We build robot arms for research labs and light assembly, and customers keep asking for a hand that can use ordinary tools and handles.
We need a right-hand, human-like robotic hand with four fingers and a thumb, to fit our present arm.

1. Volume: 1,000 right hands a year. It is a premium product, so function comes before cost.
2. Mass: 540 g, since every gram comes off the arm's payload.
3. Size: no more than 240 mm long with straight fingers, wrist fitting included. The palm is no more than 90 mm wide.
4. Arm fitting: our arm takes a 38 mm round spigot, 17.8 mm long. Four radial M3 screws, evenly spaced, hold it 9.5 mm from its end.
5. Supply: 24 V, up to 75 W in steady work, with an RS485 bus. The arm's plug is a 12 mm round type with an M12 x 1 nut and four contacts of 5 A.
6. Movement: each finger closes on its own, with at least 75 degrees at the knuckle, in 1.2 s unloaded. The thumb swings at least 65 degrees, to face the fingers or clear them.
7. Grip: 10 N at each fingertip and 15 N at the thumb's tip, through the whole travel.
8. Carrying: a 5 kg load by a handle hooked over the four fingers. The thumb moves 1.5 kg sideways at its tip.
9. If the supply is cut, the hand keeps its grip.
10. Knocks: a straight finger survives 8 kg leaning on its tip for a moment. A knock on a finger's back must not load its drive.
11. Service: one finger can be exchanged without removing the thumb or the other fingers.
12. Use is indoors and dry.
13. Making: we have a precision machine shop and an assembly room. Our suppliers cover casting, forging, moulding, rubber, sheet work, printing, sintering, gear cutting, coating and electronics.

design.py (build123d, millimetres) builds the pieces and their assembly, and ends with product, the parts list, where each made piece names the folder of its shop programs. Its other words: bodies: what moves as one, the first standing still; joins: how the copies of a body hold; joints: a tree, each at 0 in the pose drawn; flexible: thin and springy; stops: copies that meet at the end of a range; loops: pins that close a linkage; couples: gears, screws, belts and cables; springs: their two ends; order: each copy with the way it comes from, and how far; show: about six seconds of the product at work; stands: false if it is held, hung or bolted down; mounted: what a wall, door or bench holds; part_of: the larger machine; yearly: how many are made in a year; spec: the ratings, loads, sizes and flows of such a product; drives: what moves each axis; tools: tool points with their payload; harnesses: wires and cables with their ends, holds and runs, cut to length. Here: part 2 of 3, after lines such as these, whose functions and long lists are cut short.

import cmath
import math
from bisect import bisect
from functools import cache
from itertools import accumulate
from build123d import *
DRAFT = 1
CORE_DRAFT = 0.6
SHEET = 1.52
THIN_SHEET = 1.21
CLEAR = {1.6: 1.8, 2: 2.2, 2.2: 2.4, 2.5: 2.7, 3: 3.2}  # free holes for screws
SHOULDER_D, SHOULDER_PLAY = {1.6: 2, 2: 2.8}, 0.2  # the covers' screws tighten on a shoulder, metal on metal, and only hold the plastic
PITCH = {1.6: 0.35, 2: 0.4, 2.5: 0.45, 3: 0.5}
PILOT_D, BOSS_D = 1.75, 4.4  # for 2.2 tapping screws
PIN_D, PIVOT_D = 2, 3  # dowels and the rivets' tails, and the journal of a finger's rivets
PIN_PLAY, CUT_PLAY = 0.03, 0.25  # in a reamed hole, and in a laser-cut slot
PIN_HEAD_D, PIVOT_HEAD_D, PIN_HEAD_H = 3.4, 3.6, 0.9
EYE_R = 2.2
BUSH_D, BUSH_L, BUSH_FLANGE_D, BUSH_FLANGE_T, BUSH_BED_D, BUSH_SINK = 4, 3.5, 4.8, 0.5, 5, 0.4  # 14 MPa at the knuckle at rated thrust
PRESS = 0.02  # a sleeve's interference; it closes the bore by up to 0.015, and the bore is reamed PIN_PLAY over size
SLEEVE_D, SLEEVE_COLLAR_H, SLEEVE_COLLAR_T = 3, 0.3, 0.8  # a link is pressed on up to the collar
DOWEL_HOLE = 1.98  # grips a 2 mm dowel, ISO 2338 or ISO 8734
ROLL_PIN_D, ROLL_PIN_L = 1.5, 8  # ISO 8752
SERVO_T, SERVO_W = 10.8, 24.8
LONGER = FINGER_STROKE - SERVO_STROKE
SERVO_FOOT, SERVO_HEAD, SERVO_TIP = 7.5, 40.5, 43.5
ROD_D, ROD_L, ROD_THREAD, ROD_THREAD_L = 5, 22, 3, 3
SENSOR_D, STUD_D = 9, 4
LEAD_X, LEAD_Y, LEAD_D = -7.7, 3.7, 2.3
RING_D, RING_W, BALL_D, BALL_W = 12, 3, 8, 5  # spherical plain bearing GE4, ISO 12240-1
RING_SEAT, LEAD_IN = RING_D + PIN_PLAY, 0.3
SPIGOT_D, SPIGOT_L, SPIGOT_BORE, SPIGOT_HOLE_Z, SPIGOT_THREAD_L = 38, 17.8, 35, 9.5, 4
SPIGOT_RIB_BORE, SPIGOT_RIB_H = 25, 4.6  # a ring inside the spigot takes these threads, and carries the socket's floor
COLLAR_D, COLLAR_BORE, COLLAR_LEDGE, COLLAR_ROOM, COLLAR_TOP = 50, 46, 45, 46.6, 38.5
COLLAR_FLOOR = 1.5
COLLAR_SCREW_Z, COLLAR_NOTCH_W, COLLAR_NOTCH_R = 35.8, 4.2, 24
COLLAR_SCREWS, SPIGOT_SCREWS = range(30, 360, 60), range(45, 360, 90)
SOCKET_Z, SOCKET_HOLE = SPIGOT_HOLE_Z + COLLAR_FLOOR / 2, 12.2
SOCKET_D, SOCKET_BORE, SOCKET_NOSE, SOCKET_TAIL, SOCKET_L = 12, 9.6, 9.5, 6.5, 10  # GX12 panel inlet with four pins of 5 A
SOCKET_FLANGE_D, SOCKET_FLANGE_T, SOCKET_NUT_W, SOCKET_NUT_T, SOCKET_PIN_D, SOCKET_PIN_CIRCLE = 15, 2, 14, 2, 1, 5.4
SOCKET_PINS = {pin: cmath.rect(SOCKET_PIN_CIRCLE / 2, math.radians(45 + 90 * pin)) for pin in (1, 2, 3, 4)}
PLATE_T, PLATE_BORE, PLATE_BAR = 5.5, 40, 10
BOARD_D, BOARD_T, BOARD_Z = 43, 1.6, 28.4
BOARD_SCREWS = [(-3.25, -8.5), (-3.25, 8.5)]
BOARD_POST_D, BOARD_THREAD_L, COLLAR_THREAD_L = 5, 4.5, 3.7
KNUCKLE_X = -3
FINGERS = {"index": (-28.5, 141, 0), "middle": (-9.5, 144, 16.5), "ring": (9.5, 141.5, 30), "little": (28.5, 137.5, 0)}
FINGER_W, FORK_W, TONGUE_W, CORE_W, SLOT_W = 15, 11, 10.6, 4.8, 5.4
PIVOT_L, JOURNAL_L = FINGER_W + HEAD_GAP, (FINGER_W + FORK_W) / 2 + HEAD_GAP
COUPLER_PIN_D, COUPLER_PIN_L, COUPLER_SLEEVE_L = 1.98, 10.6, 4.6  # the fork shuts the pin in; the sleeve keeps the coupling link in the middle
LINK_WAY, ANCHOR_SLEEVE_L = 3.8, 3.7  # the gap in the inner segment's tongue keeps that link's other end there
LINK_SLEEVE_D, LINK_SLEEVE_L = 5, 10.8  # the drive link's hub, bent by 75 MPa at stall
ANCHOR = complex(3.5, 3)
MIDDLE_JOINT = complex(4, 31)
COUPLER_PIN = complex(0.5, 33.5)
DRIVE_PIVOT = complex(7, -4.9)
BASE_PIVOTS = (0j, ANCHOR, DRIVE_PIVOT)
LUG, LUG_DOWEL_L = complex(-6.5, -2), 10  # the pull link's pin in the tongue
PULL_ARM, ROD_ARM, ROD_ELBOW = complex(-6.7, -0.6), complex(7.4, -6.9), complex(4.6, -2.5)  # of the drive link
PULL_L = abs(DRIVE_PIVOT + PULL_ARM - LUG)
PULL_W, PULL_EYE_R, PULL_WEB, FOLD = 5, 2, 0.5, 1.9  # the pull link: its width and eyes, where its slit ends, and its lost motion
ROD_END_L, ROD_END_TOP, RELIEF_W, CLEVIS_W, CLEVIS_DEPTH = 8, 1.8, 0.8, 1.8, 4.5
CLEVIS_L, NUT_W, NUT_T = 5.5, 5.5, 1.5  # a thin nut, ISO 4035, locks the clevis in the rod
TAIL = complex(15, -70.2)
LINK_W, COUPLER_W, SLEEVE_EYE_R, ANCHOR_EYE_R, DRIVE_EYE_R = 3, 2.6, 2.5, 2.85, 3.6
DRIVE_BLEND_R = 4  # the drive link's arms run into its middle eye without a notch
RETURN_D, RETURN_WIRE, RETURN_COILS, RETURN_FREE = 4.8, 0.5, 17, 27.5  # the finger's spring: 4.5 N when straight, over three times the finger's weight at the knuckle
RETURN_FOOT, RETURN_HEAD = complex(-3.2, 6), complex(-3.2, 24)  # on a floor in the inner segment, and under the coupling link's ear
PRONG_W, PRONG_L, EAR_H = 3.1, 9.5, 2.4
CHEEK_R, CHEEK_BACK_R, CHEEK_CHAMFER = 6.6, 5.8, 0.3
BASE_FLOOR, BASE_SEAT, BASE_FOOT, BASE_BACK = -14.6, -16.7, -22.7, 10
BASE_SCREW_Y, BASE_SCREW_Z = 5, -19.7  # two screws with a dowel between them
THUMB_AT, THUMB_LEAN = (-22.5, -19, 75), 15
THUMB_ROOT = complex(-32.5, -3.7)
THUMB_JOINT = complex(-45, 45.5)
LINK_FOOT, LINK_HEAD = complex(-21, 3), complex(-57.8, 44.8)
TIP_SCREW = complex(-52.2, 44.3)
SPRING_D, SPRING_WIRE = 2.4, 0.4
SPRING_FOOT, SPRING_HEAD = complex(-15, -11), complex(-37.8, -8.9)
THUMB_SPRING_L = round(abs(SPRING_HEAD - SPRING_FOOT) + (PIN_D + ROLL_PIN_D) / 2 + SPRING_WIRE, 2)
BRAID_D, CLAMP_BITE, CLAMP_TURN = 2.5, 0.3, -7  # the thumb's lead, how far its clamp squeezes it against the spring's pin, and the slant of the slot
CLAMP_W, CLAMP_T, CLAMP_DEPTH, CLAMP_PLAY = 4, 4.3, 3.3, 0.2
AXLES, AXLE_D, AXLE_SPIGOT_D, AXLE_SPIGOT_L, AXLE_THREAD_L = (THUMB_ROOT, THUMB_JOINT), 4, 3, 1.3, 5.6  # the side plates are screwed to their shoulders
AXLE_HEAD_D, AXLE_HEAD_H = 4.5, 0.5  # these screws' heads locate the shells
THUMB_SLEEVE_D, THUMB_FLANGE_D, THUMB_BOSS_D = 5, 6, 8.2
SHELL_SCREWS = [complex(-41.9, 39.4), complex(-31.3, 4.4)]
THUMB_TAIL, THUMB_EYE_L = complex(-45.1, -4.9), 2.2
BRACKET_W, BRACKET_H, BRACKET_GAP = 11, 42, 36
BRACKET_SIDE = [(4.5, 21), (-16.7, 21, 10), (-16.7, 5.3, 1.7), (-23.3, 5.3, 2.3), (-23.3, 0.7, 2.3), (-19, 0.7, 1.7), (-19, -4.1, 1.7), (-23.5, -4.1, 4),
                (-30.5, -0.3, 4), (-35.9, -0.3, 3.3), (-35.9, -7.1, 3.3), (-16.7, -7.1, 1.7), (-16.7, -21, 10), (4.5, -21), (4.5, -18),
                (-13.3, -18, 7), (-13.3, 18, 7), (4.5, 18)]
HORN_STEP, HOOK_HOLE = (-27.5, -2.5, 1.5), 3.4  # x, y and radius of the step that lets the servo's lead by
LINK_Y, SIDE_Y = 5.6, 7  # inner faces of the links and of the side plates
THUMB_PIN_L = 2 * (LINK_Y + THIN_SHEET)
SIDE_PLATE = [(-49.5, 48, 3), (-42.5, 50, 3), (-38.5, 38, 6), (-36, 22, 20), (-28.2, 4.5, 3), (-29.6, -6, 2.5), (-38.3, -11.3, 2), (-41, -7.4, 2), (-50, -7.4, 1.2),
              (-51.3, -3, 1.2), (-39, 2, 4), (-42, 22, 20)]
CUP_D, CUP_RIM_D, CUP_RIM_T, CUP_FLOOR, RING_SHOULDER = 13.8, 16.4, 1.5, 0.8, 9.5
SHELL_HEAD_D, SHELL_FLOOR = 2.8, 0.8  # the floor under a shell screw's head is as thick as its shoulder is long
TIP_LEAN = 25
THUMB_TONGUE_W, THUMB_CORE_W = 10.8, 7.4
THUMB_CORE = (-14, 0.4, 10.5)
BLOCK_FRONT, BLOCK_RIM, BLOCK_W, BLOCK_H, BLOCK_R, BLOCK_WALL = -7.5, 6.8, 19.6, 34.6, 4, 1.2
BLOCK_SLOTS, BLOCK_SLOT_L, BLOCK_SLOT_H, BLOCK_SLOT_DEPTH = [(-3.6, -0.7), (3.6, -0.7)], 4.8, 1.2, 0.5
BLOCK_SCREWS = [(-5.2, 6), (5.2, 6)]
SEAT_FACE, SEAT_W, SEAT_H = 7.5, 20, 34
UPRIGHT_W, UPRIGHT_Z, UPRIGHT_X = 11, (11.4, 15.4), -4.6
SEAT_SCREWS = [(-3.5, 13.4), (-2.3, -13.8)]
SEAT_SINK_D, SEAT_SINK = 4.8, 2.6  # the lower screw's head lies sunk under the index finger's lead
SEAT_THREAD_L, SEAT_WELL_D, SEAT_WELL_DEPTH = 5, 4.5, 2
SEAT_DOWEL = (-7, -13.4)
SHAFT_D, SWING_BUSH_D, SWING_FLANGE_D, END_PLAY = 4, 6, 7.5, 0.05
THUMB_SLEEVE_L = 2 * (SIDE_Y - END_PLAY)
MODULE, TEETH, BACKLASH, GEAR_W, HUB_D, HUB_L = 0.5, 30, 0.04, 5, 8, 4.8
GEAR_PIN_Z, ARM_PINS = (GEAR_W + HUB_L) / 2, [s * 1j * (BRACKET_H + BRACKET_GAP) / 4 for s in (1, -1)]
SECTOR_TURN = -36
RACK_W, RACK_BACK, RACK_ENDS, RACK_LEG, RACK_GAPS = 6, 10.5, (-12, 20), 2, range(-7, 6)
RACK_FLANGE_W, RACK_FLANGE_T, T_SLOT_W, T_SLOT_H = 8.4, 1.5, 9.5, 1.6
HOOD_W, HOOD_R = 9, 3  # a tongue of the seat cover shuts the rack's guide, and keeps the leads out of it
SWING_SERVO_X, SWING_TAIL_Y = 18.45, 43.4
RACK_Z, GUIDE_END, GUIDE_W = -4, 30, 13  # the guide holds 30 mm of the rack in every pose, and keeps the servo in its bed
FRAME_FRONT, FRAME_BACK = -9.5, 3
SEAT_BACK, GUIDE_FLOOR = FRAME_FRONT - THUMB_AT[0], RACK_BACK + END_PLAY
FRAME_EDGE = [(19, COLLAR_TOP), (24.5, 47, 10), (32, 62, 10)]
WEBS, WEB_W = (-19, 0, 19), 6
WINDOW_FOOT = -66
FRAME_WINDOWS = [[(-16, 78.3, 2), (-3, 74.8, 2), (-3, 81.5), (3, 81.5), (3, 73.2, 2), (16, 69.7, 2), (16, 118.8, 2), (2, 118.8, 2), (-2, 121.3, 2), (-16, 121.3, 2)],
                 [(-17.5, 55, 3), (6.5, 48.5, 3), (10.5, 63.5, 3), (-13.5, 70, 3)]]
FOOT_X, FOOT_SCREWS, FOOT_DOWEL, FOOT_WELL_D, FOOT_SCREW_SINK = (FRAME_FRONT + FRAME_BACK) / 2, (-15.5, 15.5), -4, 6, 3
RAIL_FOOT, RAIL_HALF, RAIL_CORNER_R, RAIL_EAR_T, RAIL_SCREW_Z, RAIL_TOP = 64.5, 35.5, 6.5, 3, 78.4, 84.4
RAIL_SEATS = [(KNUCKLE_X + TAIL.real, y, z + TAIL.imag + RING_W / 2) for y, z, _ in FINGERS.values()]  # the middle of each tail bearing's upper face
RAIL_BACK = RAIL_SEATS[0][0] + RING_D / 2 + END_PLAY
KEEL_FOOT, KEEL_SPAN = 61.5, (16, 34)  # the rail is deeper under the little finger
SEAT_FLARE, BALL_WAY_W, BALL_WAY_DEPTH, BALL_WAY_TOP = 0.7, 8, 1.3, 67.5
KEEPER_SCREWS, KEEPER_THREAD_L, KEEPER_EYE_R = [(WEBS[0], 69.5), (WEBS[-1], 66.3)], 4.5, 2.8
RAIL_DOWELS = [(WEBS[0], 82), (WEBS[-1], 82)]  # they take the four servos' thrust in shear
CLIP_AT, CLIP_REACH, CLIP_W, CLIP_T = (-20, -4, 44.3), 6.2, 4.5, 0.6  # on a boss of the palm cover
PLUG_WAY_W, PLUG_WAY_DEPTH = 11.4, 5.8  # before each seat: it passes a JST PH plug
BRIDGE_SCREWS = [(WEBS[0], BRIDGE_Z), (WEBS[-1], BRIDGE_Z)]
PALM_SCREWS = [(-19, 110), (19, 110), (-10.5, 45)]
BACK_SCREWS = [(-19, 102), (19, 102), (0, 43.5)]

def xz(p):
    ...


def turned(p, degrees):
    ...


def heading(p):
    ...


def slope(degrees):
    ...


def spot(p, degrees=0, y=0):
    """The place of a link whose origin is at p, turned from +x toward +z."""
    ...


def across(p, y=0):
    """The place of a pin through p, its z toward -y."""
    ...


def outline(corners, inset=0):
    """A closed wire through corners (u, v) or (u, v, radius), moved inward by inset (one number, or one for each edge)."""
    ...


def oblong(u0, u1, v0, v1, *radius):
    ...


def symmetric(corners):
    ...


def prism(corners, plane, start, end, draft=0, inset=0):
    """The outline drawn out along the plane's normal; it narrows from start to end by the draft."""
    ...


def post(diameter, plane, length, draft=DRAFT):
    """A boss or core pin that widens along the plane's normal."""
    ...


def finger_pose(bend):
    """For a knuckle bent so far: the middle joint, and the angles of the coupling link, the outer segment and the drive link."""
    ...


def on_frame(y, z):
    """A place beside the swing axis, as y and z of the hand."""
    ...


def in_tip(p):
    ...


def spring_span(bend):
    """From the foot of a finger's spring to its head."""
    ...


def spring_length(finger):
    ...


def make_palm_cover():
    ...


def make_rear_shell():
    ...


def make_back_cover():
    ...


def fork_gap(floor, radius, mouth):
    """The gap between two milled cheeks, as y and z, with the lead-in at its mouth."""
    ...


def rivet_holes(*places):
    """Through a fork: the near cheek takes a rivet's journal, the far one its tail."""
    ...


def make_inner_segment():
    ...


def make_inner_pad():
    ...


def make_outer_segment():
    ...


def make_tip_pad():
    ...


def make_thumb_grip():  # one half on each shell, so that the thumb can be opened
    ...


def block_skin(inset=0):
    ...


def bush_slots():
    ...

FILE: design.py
def make_seat_cover():
    seats = [Plane((SEAT_FACE, y, z), z_dir=(-1, 0, 0)) for y, z in BLOCK_SCREWS]
    depth, low, high = SEAT_FACE - BLOCK_FRONT - BLOCK_WALL, RACK_Z - HOOD_W / 2, RACK_Z + HOOD_W / 2
    with BuildPart() as cover:
        add(block_skin())
        add(prism(oblong(0, GUIDE_END, low, high, HOOD_R), Plane.YZ, BLOCK_RIM, BLOCK_RIM - BLOCK_WALL, DRAFT))
        for z in (low, high - BLOCK_WALL):  # the tongue rests on the guide's cheeks, clear of the teeth
            add(prism(oblong(SEAT_W / 2 + HOOD_R, GUIDE_END - HOOD_R, z, z + BLOCK_WALL), Plane.YZ, BLOCK_RIM, SEAT_FACE, DRAFT))
        add(block_skin(BLOCK_WALL), mode=Mode.SUBTRACT)
        add([post(BOSS_D - 0.6, seat, depth + 0.3, CORE_DRAFT) for seat in seats])
        add([post(PILOT_D, seat, 7, -CORE_DRAFT) for seat in seats], mode=Mode.SUBTRACT)
        add(bush_slots(), mode=Mode.SUBTRACT)
        with BuildSketch(Plane.YZ.offset(BLOCK_FRONT)), Locations(*BLOCK_SLOTS):
            RectangleRounded(BLOCK_SLOT_L, BLOCK_SLOT_H, BLOCK_SLOT_H / 4)
        extrude(amount=BLOCK_SLOT_DEPTH, taper=3 * DRAFT, mode=Mode.SUBTRACT)
    return cover.part


def make_swivel_bracket():
    with BuildPart() as bracket:
        with BuildSketch(Plane.XZ):
            add(Face(outline(BRACKET_SIDE)))
            with Locations(xz(LINK_FOOT)):
                Circle(PIN_D / 2, mode=Mode.SUBTRACT)
            with Locations(xz(THUMB_ROOT)):
                Circle(THUMB_SLEEVE_D / 2, mode=Mode.SUBTRACT)
        extrude(amount=BRACKET_W / 2, both=True)
        x, y, _ = HORN_STEP
        add(prism([HORN_STEP, (-40, y), (-40, -BRACKET_W), (x, -BRACKET_W)], Plane.XY, -10, 0), mode=Mode.SUBTRACT)
        with BuildSketch():  # each arm ends in a fork, so that the finished thumb slides onto its shaft
            SlotCenterPoint((SHAFT_D, 0), (0, 0), SHAFT_D)
        extrude(amount=BRACKET_H, both=True, mode=Mode.SUBTRACT)
        with Locations(spot(SPRING_FOOT, 90)):  # the spring's hook reaches its pin through this hole
            Cylinder(HOOK_HOLE / 2, 6, mode=Mode.SUBTRACT)
        with Locations(*map(across, (SPRING_FOOT, *ARM_PINS))):
            Cylinder(ROLL_PIN_D / 2, BRACKET_W, mode=Mode.SUBTRACT)
    return bracket.part


def make_finger_base():
    step = FRAME_BACK - KNUCKLE_X
    with BuildPart() as base:
        with BuildSketch(Plane.XZ):
            add(Face(outline([(-CHEEK_R, BASE_SEAT), (step, BASE_SEAT), (step, BASE_FOOT), (BASE_BACK, BASE_FOOT), (BASE_BACK, -3, 2.5), (CHEEK_R, -1.6, 2.4),
                              (CHEEK_R, CHEEK_R, CHEEK_BACK_R), (-CHEEK_R, CHEEK_R, CHEEK_R - 0.1)])))
        extrude(amount=FINGER_W / 2, both=True)
        chamfer([edge for side in base.faces().filter_by(Axis.Y) for edge in side.edges() if edge.center().Z > BASE_FLOOR], CHEEK_CHAMFER)
        add(prism(fork_gap(BASE_FLOOR, 1.5, CHEEK_R), Plane.YZ, -2 * CHEEK_R, 2 * BASE_BACK), mode=Mode.SUBTRACT)
        add(rivet_holes(*BASE_PIVOTS), mode=Mode.SUBTRACT)
        with Locations(Plane.YZ.offset(BASE_BACK)), Locations((-BASE_SCREW_Y, BASE_SCREW_Z), (BASE_SCREW_Y, BASE_SCREW_Z)):
            Hole(CLEAR[2] / 2, BASE_BACK - step)
        with Locations(facing(BASE_BACK, 0, BASE_SCREW_Z)):
            Hole((PIN_D + PIN_PLAY) / 2, BASE_BACK - step)
    return base.part


def radial(angle, radius, z):
    """A place on the wrist's round, its z outward."""
    return Rot(0, 0, angle) * Pos(radius, 0, z) * Rot(0, 90, 0)


def collar_section():
    ledge, floor, edge = COLLAR_TOP - PLATE_T, SPIGOT_L + COLLAR_FLOOR, 0.5
    outside = [(SPIGOT_D / 2 - edge, 0), (SPIGOT_D / 2, edge), (SPIGOT_D / 2, SPIGOT_L), (COLLAR_D / 2 - edge, SPIGOT_L), (COLLAR_D / 2, SPIGOT_L + edge), (COLLAR_D / 2, COLLAR_TOP)]
    rib = lambda side: [(SPIGOT_BORE / 2, SPIGOT_HOLE_Z + side * SPIGOT_RIB_H / 2), (SPIGOT_RIB_BORE / 2, SPIGOT_HOLE_Z + side * SPIGOT_RIB_H / 2),
                        (SPIGOT_RIB_BORE / 2, SPIGOT_HOLE_Z + side * COLLAR_FLOOR / 2), (SOCKET_HOLE / 2, SPIGOT_HOLE_Z + side * COLLAR_FLOOR / 2)]
    inside = [(COLLAR_BORE / 2 + LEAD_IN, COLLAR_TOP), (COLLAR_BORE / 2, COLLAR_TOP - LEAD_IN), (COLLAR_BORE / 2, ledge), (COLLAR_LEDGE / 2, ledge), (COLLAR_LEDGE / 2, ledge - edge),
              (COLLAR_ROOM / 2, ledge - 3), (COLLAR_ROOM / 2, floor), (SPIGOT_BORE / 2, floor), *rib(1)]
    well = [*rib(-1)[::-1], (SPIGOT_BORE / 2, 0)]
    return outside, inside, well


def make_wrist_collar():
    with BuildPart() as collar:
        with BuildSketch(Plane.XZ):
            Polygon(*(p for stretch in collar_section() for p in stretch), align=None)
        revolve(axis=Axis.Z)
        for angle in COLLAR_SCREWS:
            seat = radial(angle, COLLAR_NOTCH_R, COLLAR_SCREW_Z)
            with BuildSketch(seat), Locations((-COLLAR_NOTCH_W / 2, 0)):
                SlotCenterToCenter(COLLAR_NOTCH_W, COLLAR_NOTCH_W)
            extrude(amount=2, mode=Mode.SUBTRACT)
            with Locations(seat):
                Hole(CLEAR[2] / 2, 2)
        add([tapped(3, SPIGOT_THREAD_L, radial(angle, SPIGOT_D / 2, SPIGOT_HOLE_Z)) for angle in SPIGOT_SCREWS], mode=Mode.SUBTRACT)
    return collar.part


# Linkages


def plate(thickness, bars, holes, ear=None, blend=0):
    """A flat link across y: bars are (from, to, width), holes (place, diameter, the eye's radius), the ear is an outline, blend the radius of the inside corners."""
    with BuildPart() as link:
        with BuildSketch(Plane.XZ):
            if ear:
                add(Face(outline(ear)))
            for start, end, width in bars:
                SlotCenterPoint(xz((start + end) / 2), xz(end), width)
            for place, diameter, eye in holes:
                with Locations(xz(place)):
                    Circle(eye)
            if blend:
                offset(amount=blend)
                offset(amount=-blend)
            for place, diameter, eye in holes:
                with Locations(xz(place)):
                    Circle(diameter / 2, mode=Mode.SUBTRACT)
        extrude(amount=thickness / 2, both=True)
    return link.part


def make_coupling_link():  # the finger's spring sits on the prong of its ear
    top, (x, z), half = COUPLER_PIN - ANCHOR, xz(RETURN_HEAD - ANCHOR), PRONG_W / 2
    root, front = top.real * z / top.imag, x - RETURN_D / 2
    prong = [(x + u, *rest) for u, *rest in symmetric([(-half, z), (-half, z - 1, 2), (-0.85, z - PRONG_L, 0.8)])]
    ear = [(root, z), (root, z + EAR_H), (front, z + EAR_H / 2, 0.6), (front, z), *prong]
    return plate(SHEET, [(0j, top, COUPLER_W)], [(0j, BUSH_D, ANCHOR_EYE_R), (top, SLEEVE_D, SLEEVE_EYE_R)], ear)


def make_drive_link():  # its long arm is cranked to clear the clevis
    bars = [(start, end, 2 * EYE_R) for start, end in ((0j, PULL_ARM), (0j, ROD_ELBOW), (ROD_ELBOW, ROD_ARM))]
    return plate(SHEET, bars, [(0j, LINK_SLEEVE_D, DRIVE_EYE_R), (PULL_ARM, DOWEL_HOLE, EYE_R), (ROD_ARM, DOWEL_HOLE, EYE_R)], blend=DRIVE_BLEND_R)


def make_pull_link():  # a fork over the drive link; its slots let a blow fold the finger against the spring
    with BuildPart() as link:
        with BuildSketch(Plane.XZ):
            SlotCenterPoint((PULL_L / 2, 0), (PULL_L, 0), 2 * PULL_EYE_R)
            SlotCenterPoint((PULL_L - FOLD / 2, 0), (PULL_L, 0), PIN_D + 2 * PIN_PLAY, mode=Mode.SUBTRACT)
            Circle((PIN_D + PIN_PLAY) / 2, mode=Mode.SUBTRACT)
        extrude(amount=PULL_W / 2, both=True)
        add(prism(oblong(PULL_WEB, 2 * PULL_L, -CLEVIS_W / 2, CLEVIS_W / 2), Plane.XY, -PULL_W, PULL_W), mode=Mode.SUBTRACT)
    return link.part


def make_thumb_link():
    length = complex(abs(LINK_HEAD - LINK_FOOT))
    return plate(THIN_SHEET, [(0j, length, LINK_W)], [(0j, PIN_D, EYE_R), (length, PIN_D, EYE_R)])


def make_thumb_side_plate():
    way = LINK_HEAD - THUMB_TAIL
    with BuildPart() as side:
        with BuildSketch(Plane.XZ):
            add(Face(outline(SIDE_PLATE)))
            with Locations(*map(xz, AXLES)):
                Circle(AXLE_SPIGOT_D / 2, mode=Mode.SUBTRACT)
            with Locations(xz(SPRING_HEAD)):
                Circle((PIN_D + PIN_PLAY) / 2, mode=Mode.SUBTRACT)
            with Locations(*map(xz, SHELL_SCREWS)):
                Circle(1.6 / 2, mode=Mode.SUBTRACT)
            with Locations(xz(THUMB_TAIL + way / abs(way) * (RING_W - CUP_RIM_T + CUT_PLAY - PIN_PLAY) / 2)):  # takes the rim of the tail cup
                Rectangle(math.sqrt(CUP_RIM_D**2 - 4 * SIDE_Y**2) + CUT_PLAY, CUP_RIM_T + CUT_PLAY, rotation=heading(way) - 90, mode=Mode.SUBTRACT)
        extrude(amount=SHEET / 2, both=True)
    return side.part


def lathed(section):
    """A round piece from its half section (radius, z)."""
    with BuildPart() as piece:
        with BuildSketch(Plane.XZ):
            Polygon(*section, align=None)
        revolve(axis=Axis.Z)
    return piece.part


def rod_end_section(length, reach):
    """From the pin, the shoulder is length away and the servo's rod reach."""
    r, stud, top = ROD_D / 2, ROD_THREAD / 2, ROD_END_TOP
    end = -reach - ROD_THREAD_L
    return [(0, end), (stud - 0.35, end), (stud, end + 0.35), (stud, -length - RELIEF_W), (stud - 0.35, -length - RELIEF_W), (stud - 0.35, -length), (r, -length),
            (r, top - 0.5), (r - 0.5, top), (0, top)]


def rod_end(length, reach, hole, slit):
    with BuildPart() as end:
        add(lathed(rod_end_section(length, reach)))
        with Locations(across(0j)):
            Cylinder(hole / 2, 2 * ROD_D, mode=Mode.SUBTRACT)
        if slit:
            Box(2 * ROD_D, CLEVIS_W, 2 * CLEVIS_DEPTH, mode=Mode.SUBTRACT)
    return end.part


def make_rod_clevis():
    return rod_end(CLEVIS_L, ROD_END_L, PIN_D + PIN_PLAY, True)


def make_rod_eye():
    return rod_end(THUMB_EYE_L, THUMB_EYE_L, PIN_D, False)


def pin_shank(journal):
    """A rivet's shank, from under its head to where its tail begins."""
    r, tail, edge = (PIVOT_D - PIN_PLAY) / 2, (PIN_D - PIN_PLAY) / 2, 0.15
    return [(r, 0), (r, 3 * edge - journal), (r - edge, -journal), (tail, -journal)] if journal else [(tail, 0)]


def pivot_pin(grip, journal=0, riveted=True):
    """A dome-headed pin; its tail is spun over after fitting. With a journal it is a shoulder rivet, which clamps the far cheek alone."""
    r, head_r, tail_r, tail_h = (PIN_D - PIN_PLAY) / 2, (PIVOT_HEAD_D if journal else PIN_HEAD_D) / 2, 1.5, 0.7
    spare = tail_h * (3 * tail_r**2 + tail_h**2) / (6 * r * r) + LEAD_IN**2 / r
    with BuildPart() as pin:
        with BuildSketch(Plane.XZ):
            with BuildLine():
                TangentArc((0, PIN_HEAD_H), (head_r, 0.2), tangent=(1, 0))
                Polyline((head_r, 0.2), (head_r, 0), *pin_shank(journal), (r, -grip))
                if riveted:
                    Line((r, -grip), (tail_r, -grip))
                    TangentArc((0, -grip - tail_h), (tail_r, -grip), tangent=(1, 0))
                    Line((0, -grip - tail_h), (0, PIN_HEAD_H))
                else:
                    Polyline((r, -grip), (r, LEAD_IN - grip - spare), (r - LEAD_IN, -grip - spare), (0, -grip - spare), (0, PIN_HEAD_H))
            make_face()
        revolve(axis=Axis.Z)
    return pin.part


def make_finger_pin():
    return pivot_pin(PIVOT_L, JOURNAL_L)


def make_thumb_pin():
    return pivot_pin(THUMB_PIN_L)


def dowel_section(length, diameter=PIN_D):
    r, edge = diameter / 2, 0.2
    return [(0, 0), (r - edge, 0), (r, edge), (r, length - edge), (r - edge, length), (0, length)]


def make_coupler_pin():
    return lathed(dowel_section(COUPLER_PIN_L, COUPLER_PIN_D))


def sleeve_section(length, diameter, bore, edge=0.15):
    r, half = diameter / 2, length / 2
    return [(bore / 2, half), (r - edge, half), (r, half - LEAD_IN), (r, LEAD_IN - half), (r - edge, -half), (bore / 2, -half)]


def collared_section(length, diameter, pin, edge):
    """A sleeve that is pressed into a link until the link stands in its middle."""
    section = sleeve_section(length, diameter + PRESS, pin + PIN_PLAY, edge)
    r, collar, face = (diameter + PRESS) / 2, diameter / 2 + SLEEVE_COLLAR_H, -SHEET / 2
    return [*section[:3], (r, face), (collar, face), (collar, face - SLEEVE_COLLAR_T), (r, face - SLEEVE_COLLAR_T), *section[3:]]


def link_sleeve_section():
    return collared_section(LINK_SLEEVE_L, LINK_SLEEVE_D, PIVOT_D, LEAD_IN)


def make_link_sleeve():
    return lathed(link_sleeve_section())


def coupler_sleeve_section():
    return collared_section(COUPLER_SLEEVE_L, SLEEVE_D, PIN_D, LEAD_IN / 2)


def make_coupler_sleeve():
    return lathed(coupler_sleeve_section())


def bush_section(length, flange):
    """A bush for a finger's rivets, from its nose on; the flange stands on z = 0."""
    bore, r, rim, nose = (PIVOT_D + PIN_PLAY) / 2, (BUSH_D + PRESS) / 2, BUSH_FLANGE_D / 2, flange - length
    return [(bore, nose), (r - LEAD_IN / 2, nose), (r, nose + LEAD_IN), (r, 0), (rim, 0), (rim, flange), (bore, flange)]


def make_pivot_bush():
    return lathed(bush_section(BUSH_L, BUSH_FLANGE_T))


def anchor_sleeve_section():
    return bush_section(ANCHOR_SLEEVE_L, (ANCHOR_SLEEVE_L - SHEET) / 2)


def make_anchor_sleeve():  # pressed into the coupling link up to its flange
    return lathed(anchor_sleeve_section())


def thumb_sleeve_section():
    *nose, _, _, (bore, end) = sleeve_section(THUMB_SLEEVE_L, THUMB_SLEEVE_D + PRESS, AXLE_D + PIN_PLAY)
    return [*nose, (nose[-1][0], -BRACKET_W / 2), (THUMB_FLANGE_D / 2, -BRACKET_W / 2), (THUMB_FLANGE_D / 2, end), (bore, end)]


def make_thumb_sleeve():  # pressed in up to its flange
    return lathed(thumb_sleeve_section())


def axle_end():
    r, spigot, end, edge = (AXLE_D - PIN_PLAY) / 2, (AXLE_SPIGOT_D - PIN_PLAY) / 2, SIDE_Y + AXLE_SPIGOT_L, 0.15
    return [(spigot - edge, end), (spigot, end - 2 * edge), (spigot, SIDE_Y), (r, SIDE_Y)]


def make_thumb_axle():
    end, bore = SIDE_Y + AXLE_SPIGOT_L, (2 - PITCH[2]) / 2
    half = [(bore, end - AXLE_THREAD_L), (2 / 2, end - AXLE_THREAD_L), (2 / 2, end), *axle_end()]
    return lathed([*half, *((r, -z) for r, z in half[::-1])])


def spring(diameter, wire, length):
    with BuildPart() as coil:
        with BuildSketch():
            Circle(diameter / 2)
            Circle(diameter / 2 - wire, mode=Mode.SUBTRACT)
        extrude(amount=length)
    return coil.part


def make_finger_spring():
    return spring(RETURN_D, RETURN_WIRE, spring_length("index"))


def make_middle_finger_spring():  # the same spring, pressed further
    return spring(RETURN_D, RETURN_WIRE, spring_length("middle"))


def make_ring_finger_spring():  # the same spring, pressed further
    return spring(RETURN_D, RETURN_WIRE, spring_length("ring"))


def make_thumb_spring():  # its hooks go round both pins, the dowel's wound wider than the coil
    return spring(SPRING_D, SPRING_WIRE, THUMB_SPRING_L)


def cup_section():
    top, floor = RING_W / 2, -RING_W / 2 - CUP_FLOOR
    outside = [(CUP_RIM_D / 2, top), (CUP_RIM_D / 2, top - CUP_RIM_T), (CUP_D / 2, top - CUP_RIM_T), (CUP_D / 2, floor + CUP_FLOOR), (CUP_D / 2 - CUP_FLOOR, floor)]
    inside = [(RING_SEAT / 2 + LEAD_IN, top), (RING_SEAT / 2, top - LEAD_IN), (RING_SEAT / 2, -top), (RING_SHOULDER / 2, -top), (RING_SHOULDER / 2, floor)]
    return outside, inside


def make_tail_cup():
    outside, inside = cup_section()
    return lathed(outside + inside[::-1])


def spacer_length():
    return round(THUMB_CORE_W + 2 * (THUMB_CORE[2] - in_tip(TIP_SCREW).imag - SLEEVE_D / 2) * slope(CORE_DRAFT), 2)


def make_tip_spacer():  # ties the two legs of the thumb tip
    return lathed(oblong(1.6 / 2, SLEEVE_D / 2, -spacer_length() / 2, spacer_length() / 2))


# Thumb swing


def blind(diameter, depth, place):
    """A drilled hole with its point, down from place."""
    return place * lathed([(0, 0), (diameter / 2, 0), (diameter / 2, -depth), (0, -depth - diameter / 2 * slope(20))])


def tapped(thread, depth, place):
    """A blind thread, drilled three pitches deeper."""
    r, drilled = (thread - PITCH[thread]) / 2, depth + 3 * PITCH[thread]
    return place * lathed([(0, 0), (thread / 2, 0), (thread / 2, -depth), (r, -depth), (r, -drilled), (0, -drilled - r * slope(20))])


def facing(x, y, z, way=1):
    """A place on a face that looks along x."""
    return Pos(x, y, z) * Rot(0, 90 * way, 0)


def seat_outline():
    block, low, high = oblong(-SEAT_W / 2, SEAT_W / 2, -SEAT_H / 2, SEAT_H / 2, 1), RACK_Z - GUIDE_W / 2, RACK_Z + GUIDE_W / 2
    return [*block[:2], (SEAT_W / 2, low, 5), (GUIDE_END, low, 1), (GUIDE_END, high, 1), (SEAT_W / 2, high, 5), *block[2:]]

def make_thumb_seat():
    back, half, groove = SEAT_BACK, UPRIGHT_W / 2, RACK_W + 2 * END_PLAY
    lane = lambda end, width, *radius: oblong(-SEAT_W, end, RACK_Z - width / 2, RACK_Z + width / 2, *radius)
    with BuildPart() as seat:
        add(prism(seat_outline(), Plane.YZ, SEAT_FACE, back))
        upright = [(SEAT_FACE, -half), (SEAT_FACE, half), (UPRIGHT_X, half), (UPRIGHT_X, -half)]
        add([prism(upright, Plane.XY, s * UPRIGHT_Z[0], s * UPRIGHT_Z[1]) for s in (1, -1)])
        add(prism(lane(GUIDE_END, groove), Plane.YZ, SEAT_FACE, GUIDE_FLOOR), mode=Mode.SUBTRACT)  # the rack's guide
        add(prism(lane(GUIDE_END, T_SLOT_W), Plane.YZ, GUIDE_FLOOR - T_SLOT_H, GUIDE_FLOOR), mode=Mode.SUBTRACT)  # keeps the rack from tipping
        add(prism(lane(3, groove, 1.7), Plane.YZ, SEAT_FACE, back), mode=Mode.SUBTRACT)  # the way of the rack's leg
        Cylinder(SWING_BUSH_D / 2, SEAT_H, mode=Mode.SUBTRACT)
        with Locations(*(facing(back, y, z) for y, z in BLOCK_SCREWS)):
            CounterBoreHole(CLEAR[2.2] / 2, SEAT_WELL_D / 2, SEAT_WELL_DEPTH, back - SEAT_FACE)
        add([tapped(2.5, SEAT_THREAD_L, facing(back, y, z)) for y, z in SEAT_SCREWS], mode=Mode.SUBTRACT)
        with Locations(facing(back, *SEAT_DOWEL)):
            Hole((PIN_D + PIN_PLAY) / 2, back - SEAT_FACE)
    return seat.part


def swing_bush_section():
    r, bore, length = (SWING_BUSH_D + PRESS) / 2, (SHAFT_D + PIN_PLAY) / 2, UPRIGHT_Z[1] - UPRIGHT_Z[0]
    flange = UPRIGHT_Z[1] + END_PLAY - BRACKET_GAP / 2
    return [(bore, length), (r - 0.3, length), (r, length - 0.5), (r, 0), (SWING_FLANGE_D / 2, 0), (SWING_FLANGE_D / 2, flange), (bore, flange)]


def make_swing_bush():
    return lathed(swing_bush_section())


def shaft_section():
    r, half = (SHAFT_D - PIN_PLAY) / 2, BRACKET_H / 2
    return [(0, half), (r - 0.3, half), (r, half - 0.3), (r, 0.3 - half), (r - 0.3, -half), (0, -half)]


def make_swing_shaft():
    with BuildPart() as shaft:
        add(lathed(shaft_section()))
        with Locations(*map(across, ARM_PINS), facing(0, 0, RACK_Z - GEAR_PIN_Z)):
            Cylinder(ROLL_PIN_D / 2, 2 * SHAFT_D, mode=Mode.SUBTRACT)
    return shaft.part


def make_sector_gear():  # involute teeth, 20 degrees
    pitch_r = MODULE * TEETH / 2
    base_r, root_r, tip_r = pitch_r * math.cos(math.radians(20)), pitch_r - 1.25 * MODULE, pitch_r + MODULE
    involute = lambda r: math.tan(math.acos(base_r / r)) - math.acos(base_r / r)
    half = (math.pi * MODULE / 2 - BACKLASH) / (2 * pitch_r) + involute(pitch_r)
    radii = [base_r + (tip_r - base_r) * share for share in (0, 0.15, 0.4, 0.7, 1)]
    with BuildPart() as gear:
        with BuildSketch():
            with BuildLine():
                for tooth in range(TEETH):
                    at = lambda r, angle: xz(cmath.rect(r, angle + 2 * math.pi * tooth / TEETH))
                    flanks = [[at(r, s * (half - involute(r))) for r in radii] for s in (-1, 1)]
                    for s, flank in zip((-1, 1), flanks):
                        Line(at(root_r, s * half), flank[0])
                        Spline(*flank)
                    ThreePointArc(flanks[0][-1], at(tip_r, 0), flanks[1][-1])
                    Line(at(root_r, half), at(root_r, 2 * math.pi / TEETH - half))
            make_face()
            Rectangle(tip_r + 1, 2 * tip_r + 2, align=(Align.MIN, Align.CENTER), mode=Mode.INTERSECT)
            Circle(HUB_D / 2)
        extrude(amount=GEAR_W / 2, both=True)
        with BuildSketch():
            Circle(HUB_D / 2)
        extrude(amount=GEAR_W / 2 + HUB_L)
        Cylinder(SHAFT_D / 2, BRACKET_H, mode=Mode.SUBTRACT)
        with Locations(radial(SECTOR_TURN, 0, GEAR_PIN_Z)):
            Cylinder(ROLL_PIN_D / 2, 2 * HUB_D, mode=Mode.SUBTRACT)
    return gear.part


def rack_outline():
    tips, (start, end), heel = MODULE * (TEETH / 2 - 1), RACK_ENDS, SWING_SERVO_X + RACK_W / 2
    return [(tips, start), (heel, start), (heel, start + RACK_LEG), (RACK_BACK, start + RACK_LEG, 1.3), (RACK_BACK, end), (tips, end)]


def make_rack():  # in one piece with the leg that the servo's rod pushes
    pitch_x, start = MODULE * TEETH / 2, RACK_ENDS[0]
    gap = lambda depth: (math.pi * MODULE / 2 + BACKLASH) / 2 - depth * slope(20)
    with BuildPart() as rack:
        with BuildSketch():
            add(Face(outline(rack_outline())))
            with Locations(*((pitch_x, k * math.pi * MODULE) for k in RACK_GAPS)):
                Polygon(*((depth, s * gap(depth)) for depth, s in ((-MODULE, -1), (1.25 * MODULE, -1), (1.25 * MODULE, 1), (-MODULE, 1))), align=None, mode=Mode.SUBTRACT)
        extrude(amount=RACK_W / 2, both=True)
        with BuildSketch():
            add(Face(outline(oblong(RACK_BACK - RACK_FLANGE_T, RACK_BACK, *RACK_ENDS))))
        extrude(amount=RACK_FLANGE_W / 2, both=True)
        with Locations(across(complex(SWING_SERVO_X), start)):
            Hole(CLEAR[3] / 2, RACK_LEG)
    return rack.part


# Frame


def frame_outline():
    """The frame seen from the back of the hand: it stands on its foot, and carries the four finger bases on steps."""
    (index_y, index_z, _), *_, (little_y, little_z, _) = FINGERS.values()
    end, web = little_y + FINGER_W / 2, WEBS[-1] + WEB_W / 2
    seats, steps = [z + BASE_SEAT for _, z, _ in FINGERS.values()], []
    for y, before, after in zip(WEBS, seats, seats[1:]):
        steps += [(y - 0.6, before, 2), (y + 1.9, after)] if after > before else [(y - 1.9, before), (y + 0.6, after, 2)]
    far = [*FRAME_EDGE, (FRAME_EDGE[-1][0], little_z + WINDOW_FOOT, 1), (web, little_z + WINDOW_FOOT, 2), (web, little_z + BASE_FOOT, 2), (end, little_z + BASE_FOOT), (end, seats[-1])]
    rod_way = RACK_Z - RACK_W / 2 - 0.4
    near = [(-end, seats[0]), (-end, index_z + BASE_FOOT), (-web, index_z + BASE_FOOT, 2), (-web, on_frame(-2.2, rod_way)[1], 2), (*on_frame(-12.5, rod_way), 1)]
    return far + steps[::-1] + near + symmetric(FRAME_EDGE)[len(FRAME_EDGE):]


def swing_pockets():
    """The bed of the swing servo in the frame's front: each outline with the x of its floor."""
    axis, side, play = THUMB_AT[0] + SWING_SERVO_X, SERVO_T / 2 + END_PLAY, END_PLAY / 2
    foot, head = SWING_TAIL_Y - SERVO_FOOT, SWING_TAIL_Y - SERVO_HEAD
    beds = [(oblong(head - 2, foot + 2, side - SERVO_W - 2 * END_PLAY, side, 2), axis + side),
            (oblong(-8, head + 3, -RACK_W / 2 - 0.4, RACK_W / 2 + 0.4, 2), axis + RACK_W / 2 + 0.3),
            (oblong(foot - 3, SWING_TAIL_Y + 4, -SENSOR_D / 2 - 0.2, SENSOR_D / 2 + 0.2, 2), axis + SENSOR_D / 2 + 0.2),
            (oblong(foot - 3, SWING_TAIL_Y + 3, LEAD_X - 6, 0, 2), axis - 1.5),
            (oblong(SWING_TAIL_Y - RING_W / 2 - play, SWING_TAIL_Y + RING_W / 2 + play, -RING_D / 2 - 1.3, RING_D / 2 + 1.3, 1.3), FRAME_BACK)]
    return [([(*on_frame(y, RACK_Z + z), r) for y, z, r in corners], floor) for corners, floor in beds]


def base_screws():
    return [(y + s * BASE_SCREW_Y, z + BASE_SCREW_Z) for y, z, _ in FINGERS.values() for s in (-1, 1)]


def base_dowels():
    return [(y, z + BASE_SCREW_Z) for y, z, _ in FINGERS.values()]


def frame_holes():
    """The blind holes of each face: size, depth and places. DOWEL_HOLE is reamed, the others are tapped."""
    back = lambda y, z: facing(FRAME_BACK, y, z)
    front = lambda y, z: facing(FRAME_FRONT, *on_frame(y, z), -1)
    foot = lambda y: Pos(FOOT_X, y, COLLAR_TOP) * Rot(180, 0, 0)
    return {"front": [(DOWEL_HOLE, 4, [front(*SEAT_DOWEL)])],
            "back": [(2, 5.5, [back(*p) for p in base_screws() + BACK_SCREWS + BRIDGE_SCREWS]), (2.5, 6, [back(y, RAIL_SCREW_Z) for y in WEBS]),
                     (DOWEL_HOLE, 4, [back(*p) for p in base_dowels() + RAIL_DOWELS])],
            "foot": [(3, 6.5, [foot(y) for y in FOOT_SCREWS]), (DOWEL_HOLE, 4, [foot(FOOT_DOWEL)])]}


def make_palm_frame():
    with BuildPart() as frame:
        with BuildSketch(Plane.YZ.offset(FRAME_FRONT)):
            add(Face(outline(frame_outline())))
            add([Face(outline(window)) for window in FRAME_WINDOWS], mode=Mode.SUBTRACT)
            with Locations(*PALM_SCREWS):
                Circle(CLEAR[2.2] / 2, mode=Mode.SUBTRACT)
            with Locations(*(on_frame(y, z) for y, z in SEAT_SCREWS)):
                Circle(CLEAR[2.5] / 2, mode=Mode.SUBTRACT)
        extrude(amount=FRAME_BACK - FRAME_FRONT)
        add([prism(corners, Plane.YZ, FRAME_FRONT, floor) for corners, floor in swing_pockets()], mode=Mode.SUBTRACT)
        with Locations(facing(FRAME_BACK, *on_frame(*SEAT_SCREWS[1]))):
            Hole(SEAT_SINK_D / 2, SEAT_SINK)
        for holes in frame_holes().values():
            add([(blind if size == DOWEL_HOLE else tapped)(size, depth, place) for size, depth, places in holes for place in places], mode=Mode.SUBTRACT)
    return frame.part


def keel_outline():
    inner, outer = KEEL_SPAN
    return [(FRAME_BACK, inner), (RAIL_BACK, inner), (RAIL_BACK, outer, RAIL_CORNER_R), (FRAME_BACK, outer)]


def rail_pockets(x, y, top):
    """A bearing's seat with its flared mouth, the way of its ball, and the way of the servo's plug: each outline with the z of its floor."""
    r, mouth = RING_SEAT / 2, RAIL_BACK + RING_D
    seat = symmetric([(r, x - r, RING_D / 2), (r, x + 1.5, 3), (r + SEAT_FLARE, x + 3.5, 3), (r + SEAT_FLARE, mouth)])
    return [([(along, y + aside, *radius) for aside, along, *radius in seat], top - RING_W),
            (oblong(0, mouth, y - BALL_WAY_W / 2, y + BALL_WAY_W / 2), min(top - RING_W - BALL_WAY_DEPTH, BALL_WAY_TOP)),
            (oblong(-RING_D, FRAME_BACK + PLUG_WAY_DEPTH, y - PLUG_WAY_W / 2, y + PLUG_WAY_W / 2, 1.7), KEEL_FOOT if y > KEEL_SPAN[0] else RAIL_FOOT)]


def rail_blank():
    half = WEBS[-1] / 2
    with BuildPart() as rail:
        add([prism(oblong(FRAME_BACK, RAIL_BACK, y - half, y + half), Plane.XY, RAIL_FOOT, top) for _, y, top in RAIL_SEATS])
        add([prism(oblong(FRAME_BACK, FRAME_BACK + RAIL_EAR_T, y - WEB_W / 2, y + WEB_W / 2), Plane.XY, RAIL_FOOT, RAIL_TOP) for y in WEBS])
        fillet([edge for edge in rail.edges().filter_by(Axis.Z).group_by(Axis.X)[1] if round(edge.center().Y) in WEBS], 2)
        plan = [(FRAME_BACK, -RAIL_HALF), (RAIL_BACK, -RAIL_HALF, RAIL_CORNER_R), (RAIL_BACK, RAIL_HALF, RAIL_CORNER_R), (FRAME_BACK, RAIL_HALF)]
        add(prism(plan, Plane.XY, RAIL_FOOT, RAIL_TOP), mode=Mode.INTERSECT)
        add(prism(keel_outline(), Plane.XY, KEEL_FOOT, RAIL_FOOT))
    return rail.part


def make_tail_rail():  # the servos only push; each bearing slides into its seat from behind with its own finger
    with BuildPart() as rail:
        add(rail_blank())
        add([prism(corners, Plane.XY, floor, RAIL_TOP) for seat in RAIL_SEATS for corners, floor in rail_pockets(*seat)], mode=Mode.SUBTRACT)
        add([tapped(2, KEEPER_THREAD_L, facing(RAIL_BACK, *p)) for p in KEEPER_SCREWS], mode=Mode.SUBTRACT)
        with Locations(*(facing(FRAME_BACK + RAIL_EAR_T, y, RAIL_SCREW_Z) for y in WEBS)):
            Hole(CLEAR[2.5] / 2, RAIL_EAR_T)
        with Locations(*(facing(FRAME_BACK + RAIL_EAR_T, *p) for p in RAIL_DOWELS)):
            Hole((PIN_D + PIN_PLAY) / 2, RAIL_EAR_T)
    return rail.part


def make_tail_keeper():  # shuts the four seats of the tail rail
    stations = [complex(*p) for p in sorted([*KEEPER_SCREWS, *((y, top - RING_W / 2) for _, y, top in RAIL_SEATS)])]
    return plate(SHEET, [(start, end, LINK_W) for start, end in zip(stations, stations[1:])], [(complex(*p), CLEAR[2], KEEPER_EYE_R) for p in KEEPER_SCREWS])


def make_wrist_plate():
    under = COLLAR_TOP - PLATE_T
    with BuildPart() as disc:
        with BuildSketch(Plane.XY.offset(under)):
            Circle(COLLAR_BORE / 2 - END_PLAY / 2)
            with BuildSketch(mode=Mode.SUBTRACT) as windows:
                Circle(PLATE_BORE / 2)
                with Locations((FOOT_X, 0)):
                    Rectangle(PLATE_BAR, COLLAR_D, mode=Mode.SUBTRACT)
                fillet(windows.vertices(), 2.5)
        extrude(amount=PLATE_T)
        with BuildSketch(Plane.XY.offset(under)), Locations(*BOARD_SCREWS):
            Circle(BOARD_POST_D / 2)
        extrude(amount=BOARD_Z + BOARD_T - under)
        with Locations(*(Pos(FOOT_X, y, under) * Rot(180, 0, 0) for y in FOOT_SCREWS)):
            CounterBoreHole(CLEAR[3] / 2, FOOT_WELL_D / 2, FOOT_SCREW_SINK)
        with Locations((FOOT_X, FOOT_DOWEL, COLLAR_TOP)):
            Hole((PIN_D + PIN_PLAY) / 2)
        add([tapped(2, BOARD_THREAD_L, Pos(x, y, BOARD_Z + BOARD_T) * Rot(180, 0, 0)) for x, y in BOARD_SCREWS], mode=Mode.SUBTRACT)
        add([tapped(2, COLLAR_THREAD_L, radial(angle, COLLAR_BORE / 2, COLLAR_SCREW_Z)) for angle in COLLAR_SCREWS], mode=Mode.SUBTRACT)
    return disc.part


def make_main_board():
    with BuildPart() as board:
        with BuildSketch():
            Circle(BOARD_D / 2)
            with Locations(*BOARD_SCREWS):
                Circle(CLEAR[2] / 2, mode=Mode.SUBTRACT)
        extrude(amount=BOARD_T)
    return board.part


# Bought parts


def servo_case(longer):
    with BuildPart() as case:
        with BuildSketch(Plane.XY.offset(SERVO_FOOT)), Locations(((SERVO_T - SERVO_W) / 2, 0)):
            SlotOverall(SERVO_W, SERVO_T)
        extrude(amount=SERVO_HEAD + longer - SERVO_FOOT)
        chamfer(case.edges().filter_by(Plane.XY), 0.4)
        add(lathed([(0, -BALL_W / 2), (STUD_D / 2, -BALL_W / 2), (STUD_D / 2, BALL_W / 2), (STUD_D / 2 + 1, BALL_W / 2), (SENSOR_D / 2, BALL_W / 2 + 1),
                    (SENSOR_D / 2, SERVO_FOOT), (0, SERVO_FOOT)]))
        with Locations((0, 0, SERVO_HEAD + longer)):
            Hole(ROD_D / 2 + 0.02, ROD_L + longer + SERVO_HEAD - SERVO_TIP)
    return case.part


def servo_rod(longer):
    foot, tip = SERVO_TIP - ROD_L, SERVO_TIP + longer
    floor = tip - ROD_THREAD_L - 1
    return lathed([(0, foot), (ROD_D / 2, foot), (ROD_D / 2, tip), (ROD_THREAD / 2, tip), (ROD_THREAD / 2, floor), (0, floor)])


def make_servo_case():
    return servo_case(0)


def make_servo_rod():
    return servo_rod(0)


def make_finger_servo_case():
    return servo_case(LONGER)


def make_finger_servo_rod():
    return servo_rod(LONGER)


def make_lock_nut():
    with BuildPart() as nut:
        with BuildSketch():
            RegularPolygon(NUT_W / 2, 6, major_radius=False)
            Circle(ROD_THREAD / 2, mode=Mode.SUBTRACT)
        extrude(amount=NUT_T)
        add(lathed([(0, 0), (NUT_W / 2 - 0.1, 0), (NUT_W / 2 + 1, NUT_T / 2), (NUT_W / 2 - 0.1, NUT_T), (0, NUT_T)]), mode=Mode.INTERSECT)
    return nut.part


def make_bearing_ball():
    with BuildPart() as ball:
        Sphere(BALL_D / 2)
        Cylinder(BALL_D, BALL_W, mode=Mode.INTERSECT)
        Hole(STUD_D / 2)
    return ball.part


def make_bearing_ring():
    with BuildPart() as ring:
        Cylinder(RING_D / 2, RING_W)
        chamfer(ring.edges().filter_by(GeomType.CIRCLE), 0.3)
        Sphere(BALL_D / 2 + 0.02, mode=Mode.SUBTRACT)
    return ring.part


@cache
def dowel(length):
    return lathed(dowel_section(length))


def make_roll_pin():
    with BuildPart() as pin:
        Cylinder(ROLL_PIN_D / 2, ROLL_PIN_L)
        chamfer(pin.edges().filter_by(GeomType.CIRCLE), 0.15)
        Hole(ROLL_PIN_D / 2 - 0.3)
        with Locations((0, -ROLL_PIN_D / 2)):
            Box(0.18, ROLL_PIN_D, ROLL_PIN_L, mode=Mode.SUBTRACT)
    return pin.part


@cache
def screw(drive, thread, length, shoulder=0):
    head_d, head_h = {("socket", 2): (3.8, 2), ("socket", 2.5): (4.5, 2.5), ("socket", 3): (5.5, 3), ("button", 3): (5.7, 1.65), ("cross", 2): (4, 1.6),
                      ("cross", 2.2): (4.2, 1.8), ("cross", 1.6): (2.5, 0.9), ("wafer", 2): (AXLE_HEAD_D, AXLE_HEAD_H)}[drive, thread]
    r, head_d = thread / 2, max(head_d, SHELL_HEAD_D * bool(shoulder))
    neck = [(r, -shoulder), (SHOULDER_D[thread] / 2, -shoulder), (SHOULDER_D[thread] / 2, 0)] if shoulder else [(r, 0)]
    point = [(0.2, -length), (r, 0.8 * thread - length)] if thread == 2.2 else [(0.76 * r, -length), (r, 0.24 * r - length)]
    with BuildPart() as part:
        add(lathed([(0, -length), *point, *neck, (head_d / 2, 0), (head_d / 2, head_h), (0, head_h)]))
        fillet(part.edges().filter_by(GeomType.CIRCLE).group_by(Axis.Z)[-1], head_h * {"socket": 0.1, "button": 0.85, "cross": 0.55, "wafer": 0.35}[drive])
        with BuildSketch(Plane.XY.offset(head_h)):
            if drive in ("cross", "wafer"):
                Rectangle(1.1 * thread, thread / 4)
                Rectangle(thread / 4, 1.1 * thread)
            else:
                RegularPolygon((thread - (1 if drive == "button" else 0.5)) / 2, 6, major_radius=False)
        extrude(amount=-0.55 * head_h, mode=Mode.SUBTRACT)
    return part.part


def clamp_slot():
    near = PIN_D / 2 - CLAMP_BITE
    return spot(0j, CLAMP_TURN) * prism(oblong(near, near + BRAID_D, -BRAID_D, CLAMP_DEPTH, 1), Plane.XY, -CLAMP_W, CLAMP_W)


def make_lead_clamp():  # hangs on the spring's pin and leans on the root's sleeve; the near side plate shuts its slot
    span = abs(THUMB_ROOT - SPRING_HEAD)
    with BuildPart() as clamp:
        with BuildSketch(Plane.XZ):
            Circle(CLAMP_W / 2)
            Rectangle(span - THUMB_SLEEVE_D / 2 + CLAMP_PLAY, CLAMP_W, align=(Align.MIN, Align.CENTER))
            Circle(PIN_D / 2, mode=Mode.SUBTRACT)
            with Locations((span, 0)):
                Circle(THUMB_SLEEVE_D / 2 + CLAMP_PLAY, mode=Mode.SUBTRACT)
        extrude(amount=-CLAMP_T)
        add(clamp_slot(), mode=Mode.SUBTRACT)
    return clamp.part


def make_lead_clip():
    with BuildPart() as clip:
        with BuildSketch(Plane.XZ):
            add(Face(outline(oblong(-CLIP_W / 2, CLIP_REACH, 0, 2 * CLIP_T))))
            with Locations((CLIP_REACH, BRAID_D / 2 + CLIP_T)):
                Circle(BRAID_D / 2 + CLIP_T)
                Circle(BRAID_D / 2, mode=Mode.SUBTRACT)
        extrude(amount=CLIP_W / 2, both=True)
        Hole(CLEAR[2.2] / 2)
    return clip.part


def make_socket_shell():
    r, bore, rim = SOCKET_D / 2, SOCKET_BORE / 2, SOCKET_FLANGE_D / 2
    with BuildPart() as shell:
        add(lathed([(bore, -SOCKET_TAIL), (r, -SOCKET_TAIL), (r, -SOCKET_FLANGE_T), (rim, -SOCKET_FLANGE_T), (rim, 0), (r, 0), (r, SOCKET_NOSE - 0.4), (r - 0.4, SOCKET_NOSE),
                    (bore, SOCKET_NOSE)]))
        with Locations((0, bore, SOCKET_NOSE / 2)):  # the slot for the plug's key
            Box(2.2, 1.2, SOCKET_NOSE, mode=Mode.SUBTRACT)
    return shell.part


def make_socket_insert():
    with BuildPart() as insert:
        add(lathed(oblong(0, SOCKET_BORE / 2 + 0.01, -SOCKET_TAIL, 1)))
        with Locations(*((*xz(p), SOCKET_NOSE) for p in SOCKET_PINS.values())):
            Hole(SOCKET_PIN_D / 2 - 0.01, SOCKET_NOSE + SOCKET_TAIL)
    return insert.part


def make_socket_contacts():
    r, tip = SOCKET_PIN_D / 2, SOCKET_NOSE - 2
    with BuildPart() as contacts:
        with Locations(*map(xz, SOCKET_PINS.values())):
            add(lathed([(0, -SOCKET_TAIL - 0.5), (0.32, -SOCKET_TAIL - 0.5), (0.32, -SOCKET_L), (r, -SOCKET_L), (r, tip - 0.2), (r - 0.2, tip), (0, tip)]))
    return contacts.part


def make_socket_nut():
    with BuildPart() as nut:
        with BuildSketch(Plane.XY.offset(SOCKET_NUT_T)):
            RegularPolygon(SOCKET_NUT_W / 2, 6, major_radius=False)
            Circle(SOCKET_D / 2 + 0.04, mode=Mode.SUBTRACT)
        extrude(amount=SOCKET_NUT_T)
    return nut.part


# Places


def finger_places(y, z, bend):
    """Where each link of a finger stands."""
    base, lug = Pos(KNUCKLE_X, y, z), turned(LUG, bend)
    joint, coupler, outer, drive = finger_pose(bend)
    pull_pin, rod_pin = (DRIVE_PIVOT + turned(arm, drive) for arm in (PULL_ARM, ROD_ARM))
    servo, reach = base * spot(TAIL, heading(rod_pin - TAIL) - 90), abs(rod_pin - TAIL)
    return {"base": base, "inner": base * spot(0j, bend), "outer": base * spot(joint, outer), "coupler": base * spot(ANCHOR, coupler),
            "drive": base * spot(DRIVE_PIVOT, drive), "pull": base * spot(lug, heading(pull_pin - lug)), "servo": servo,
            "rod": servo * Pos(0, 0, reach - ROD_END_L - SERVO_TIP - LONGER), "clevis": servo * Pos(0, 0, reach),
            "spring": base * spot(turned(RETURN_FOOT, bend), heading(spring_span(bend)) - 90)}


HAND = [finger_places(*finger) for finger in FINGERS.values()]
SWING = Pos(*THUMB_AT) * Rot(-THUMB_LEAN, 0, 0)
THUMB_TIP = SWING * spot(THUMB_JOINT, -TIP_LEAN)
THUMB_SERVO = SWING * spot(THUMB_TAIL, heading(LINK_HEAD - THUMB_TAIL) - 90) * Rot(0, 0, 180)
THUMB_EYE = THUMB_SERVO * Pos(0, 0, abs(LINK_HEAD - THUMB_TAIL))
THUMB_SPRING = SWING * spot(SPRING_FOOT, heading(SPRING_HEAD - SPRING_FOOT) - 90) * Pos(0, 0, -(ROLL_PIN_D + SPRING_WIRE) / 2)
RACK = SWING * Pos(0, 0, RACK_Z)
SWING_SERVO = RACK * Plane((SWING_SERVO_X, SWING_TAIL_Y, 0), x_dir=(0, 0, 1), z_dir=(0, -1, 0)).location
SERVOS = [*(f["servo"] for f in HAND), THUMB_SERVO, SWING_SERVO]
RODS = [*(f["rod"] for f in HAND), THUMB_EYE * Pos(0, 0, -THUMB_EYE_L - SERVO_TIP), SWING_SERVO * Pos(0, 0, SWING_TAIL_Y - RACK_ENDS[0] - RACK_LEG - SERVO_TIP)]
SOCKET = Pos(0, 0, SOCKET_Z) * Rot(180, 0, 0)
CLIP = facing(*CLIP_AT) * Rot(0, 0, 180)
CLAMP = SWING * spot(SPRING_HEAD, heading(THUMB_ROOT - SPRING_HEAD), -SIDE_Y)
CLAMP_SLOT = CLAMP * spot(0j, CLAMP_TURN, CLAMP_DEPTH - BRAID_D / 2)
FLIP = Rot(180, 0, 0)

if __name__ == "__main__":
    base, inner, outer, inner_pad, pad = make_finger_base(), make_inner_segment(), make_outer_segment(), make_inner_pad(), make_tip_pad()
    coupler, drive_link, pull_link, clevis, sleeve = make_coupling_link(), make_drive_link(), make_pull_link(), make_rod_clevis(), make_link_sleeve()
    finger_pin, coupler_pin, bush, finger_spring = make_finger_pin(), make_coupler_pin(), make_pivot_bush(), make_finger_spring()
    case, rod, ball, ring, roll_pin = make_servo_case(), make_servo_rod(), make_bearing_ball(), make_bearing_ring(), make_roll_pin()
    thumb_link, side_plate, thumb_pin, thumb_sleeve, swing_bush = make_thumb_link(), make_thumb_side_plate(), make_thumb_pin(), make_thumb_sleeve(), make_swing_bush()
    finger_case, finger_rod, lock_nut, coupler_sleeve, anchor_sleeve = make_finger_servo_case(), make_finger_servo_rod(), make_lock_nut(), make_coupler_sleeve(), make_anchor_sleeve()
    thumb_grip, thumb_axle = make_thumb_grip(), make_thumb_axle()
    assembly = Compound(children=[
        Location() * make_palm_frame(),  # Palm frame-1
        Location() * make_tail_rail(),  # Tail rail-1
        Pos(RAIL_BACK + SHEET / 2, 0, 0) * Rot(0, 0, 90) * make_tail_keeper(),  # Tail keeper-1
        Location() * make_wrist_plate(),  # Wrist plate-1
        Location() * make_wrist_collar(),  # Wrist collar-1
        Location() * make_palm_cover(),  # Palm cover-1
        Location() * make_rear_shell(),  # Rear shell-1
        Location() * make_back_cover(),  # Back cover-1
        Pos(0, 0, BOARD_Z) * make_main_board(),  # Main board-1
        *[f["base"] * base for f in HAND],  # Finger base
        *[f["inner"] * inner for f in HAND],  # Inner segment
        *[f["inner"] * inner_pad for f in HAND],  # Inner pad
        *[f["outer"] * outer for f in HAND],  # Outer segment
        *[f["outer"] * pad for f in HAND],  # Tip pad
        *[f["coupler"] * coupler for f in HAND],  # Coupling link
        *[f["drive"] * drive_link for f in HAND],  # Drive link
        *[f["drive"] * across(0j) * sleeve for f in HAND],  # Link sleeve
        *[f["coupler"] * across(COUPLER_PIN - ANCHOR) * coupler_sleeve for f in HAND],  # Coupler sleeve
        *[f["coupler"] * across(0j, SHEET / 2) * FLIP * anchor_sleeve for f in HAND],  # Anchor sleeve
        *[f["pull"] * pull_link for f in HAND],  # Pull link
        *[f["clevis"] * clevis for f in HAND],  # Rod clevis
        *[f["clevis"] * Pos(0, 0, -ROD_END_L) * lock_nut for f in HAND],  # Lock nut
        *[f[link] * across(p, FINGER_W / 2 - PIVOT_L) * finger_pin for f in HAND for link, p in (("base", 0j), ("base", ANCHOR), ("drive", 0j), ("outer", 0j))],  # Finger pin
        *[f[link] * across(0j) * turn * Pos(0, 0, TONGUE_W / 2 - BUSH_SINK) * bush for f in HAND for link in ("inner", "outer") for turn in (Location(), FLIP)],  # Pivot bush
        *[f["inner"] * across(LUG, LUG_DOWEL_L / 2) * dowel(LUG_DOWEL_L) for f in HAND],  # Segment dowel
        *[f["outer"] * across(COUPLER_PIN - MIDDLE_JOINT, COUPLER_PIN_L / 2) * coupler_pin for f in HAND],  # Coupler pin
        *[f["drive"] * across(PULL_ARM, PULL_W / 2) * dowel(PULL_W) for f in HAND],  # Link dowel
        *[f["drive"] * across(ROD_ARM, ROD_D / 2) * dowel(ROD_D) for f in HAND],  # Clevis dowel
        *[HAND[k]["spring"] * finger_spring for k in (0, 3)],  # Finger spring
        HAND[1]["spring"] * make_middle_finger_spring(),  # Middle finger spring-1
        HAND[2]["spring"] * make_ring_finger_spring(),  # Ring finger spring-1
        *[f["servo"] * finger_case for f in HAND],  # Finger servo case
        *[f["rod"] * finger_rod for f in HAND],  # Finger servo rod
        *[place * case for place in SERVOS[len(HAND):]],  # Servo case
        *[place * rod for place in RODS[len(HAND):]],  # Servo rod
        *[place * ball for place in SERVOS],  # Bearing ball
        *[place * ring for place in (*(f["base"] * spot(TAIL) for f in HAND), THUMB_SERVO, SWING_SERVO)],  # Bearing ring
        SWING * make_thumb_seat(),  # Thumb seat-1
        SWING * make_seat_cover(),  # Seat cover-1
        *[SWING * turn * Pos(0, 0, -UPRIGHT_Z[1]) * swing_bush for turn in (Location(), FLIP)],  # Swing bush
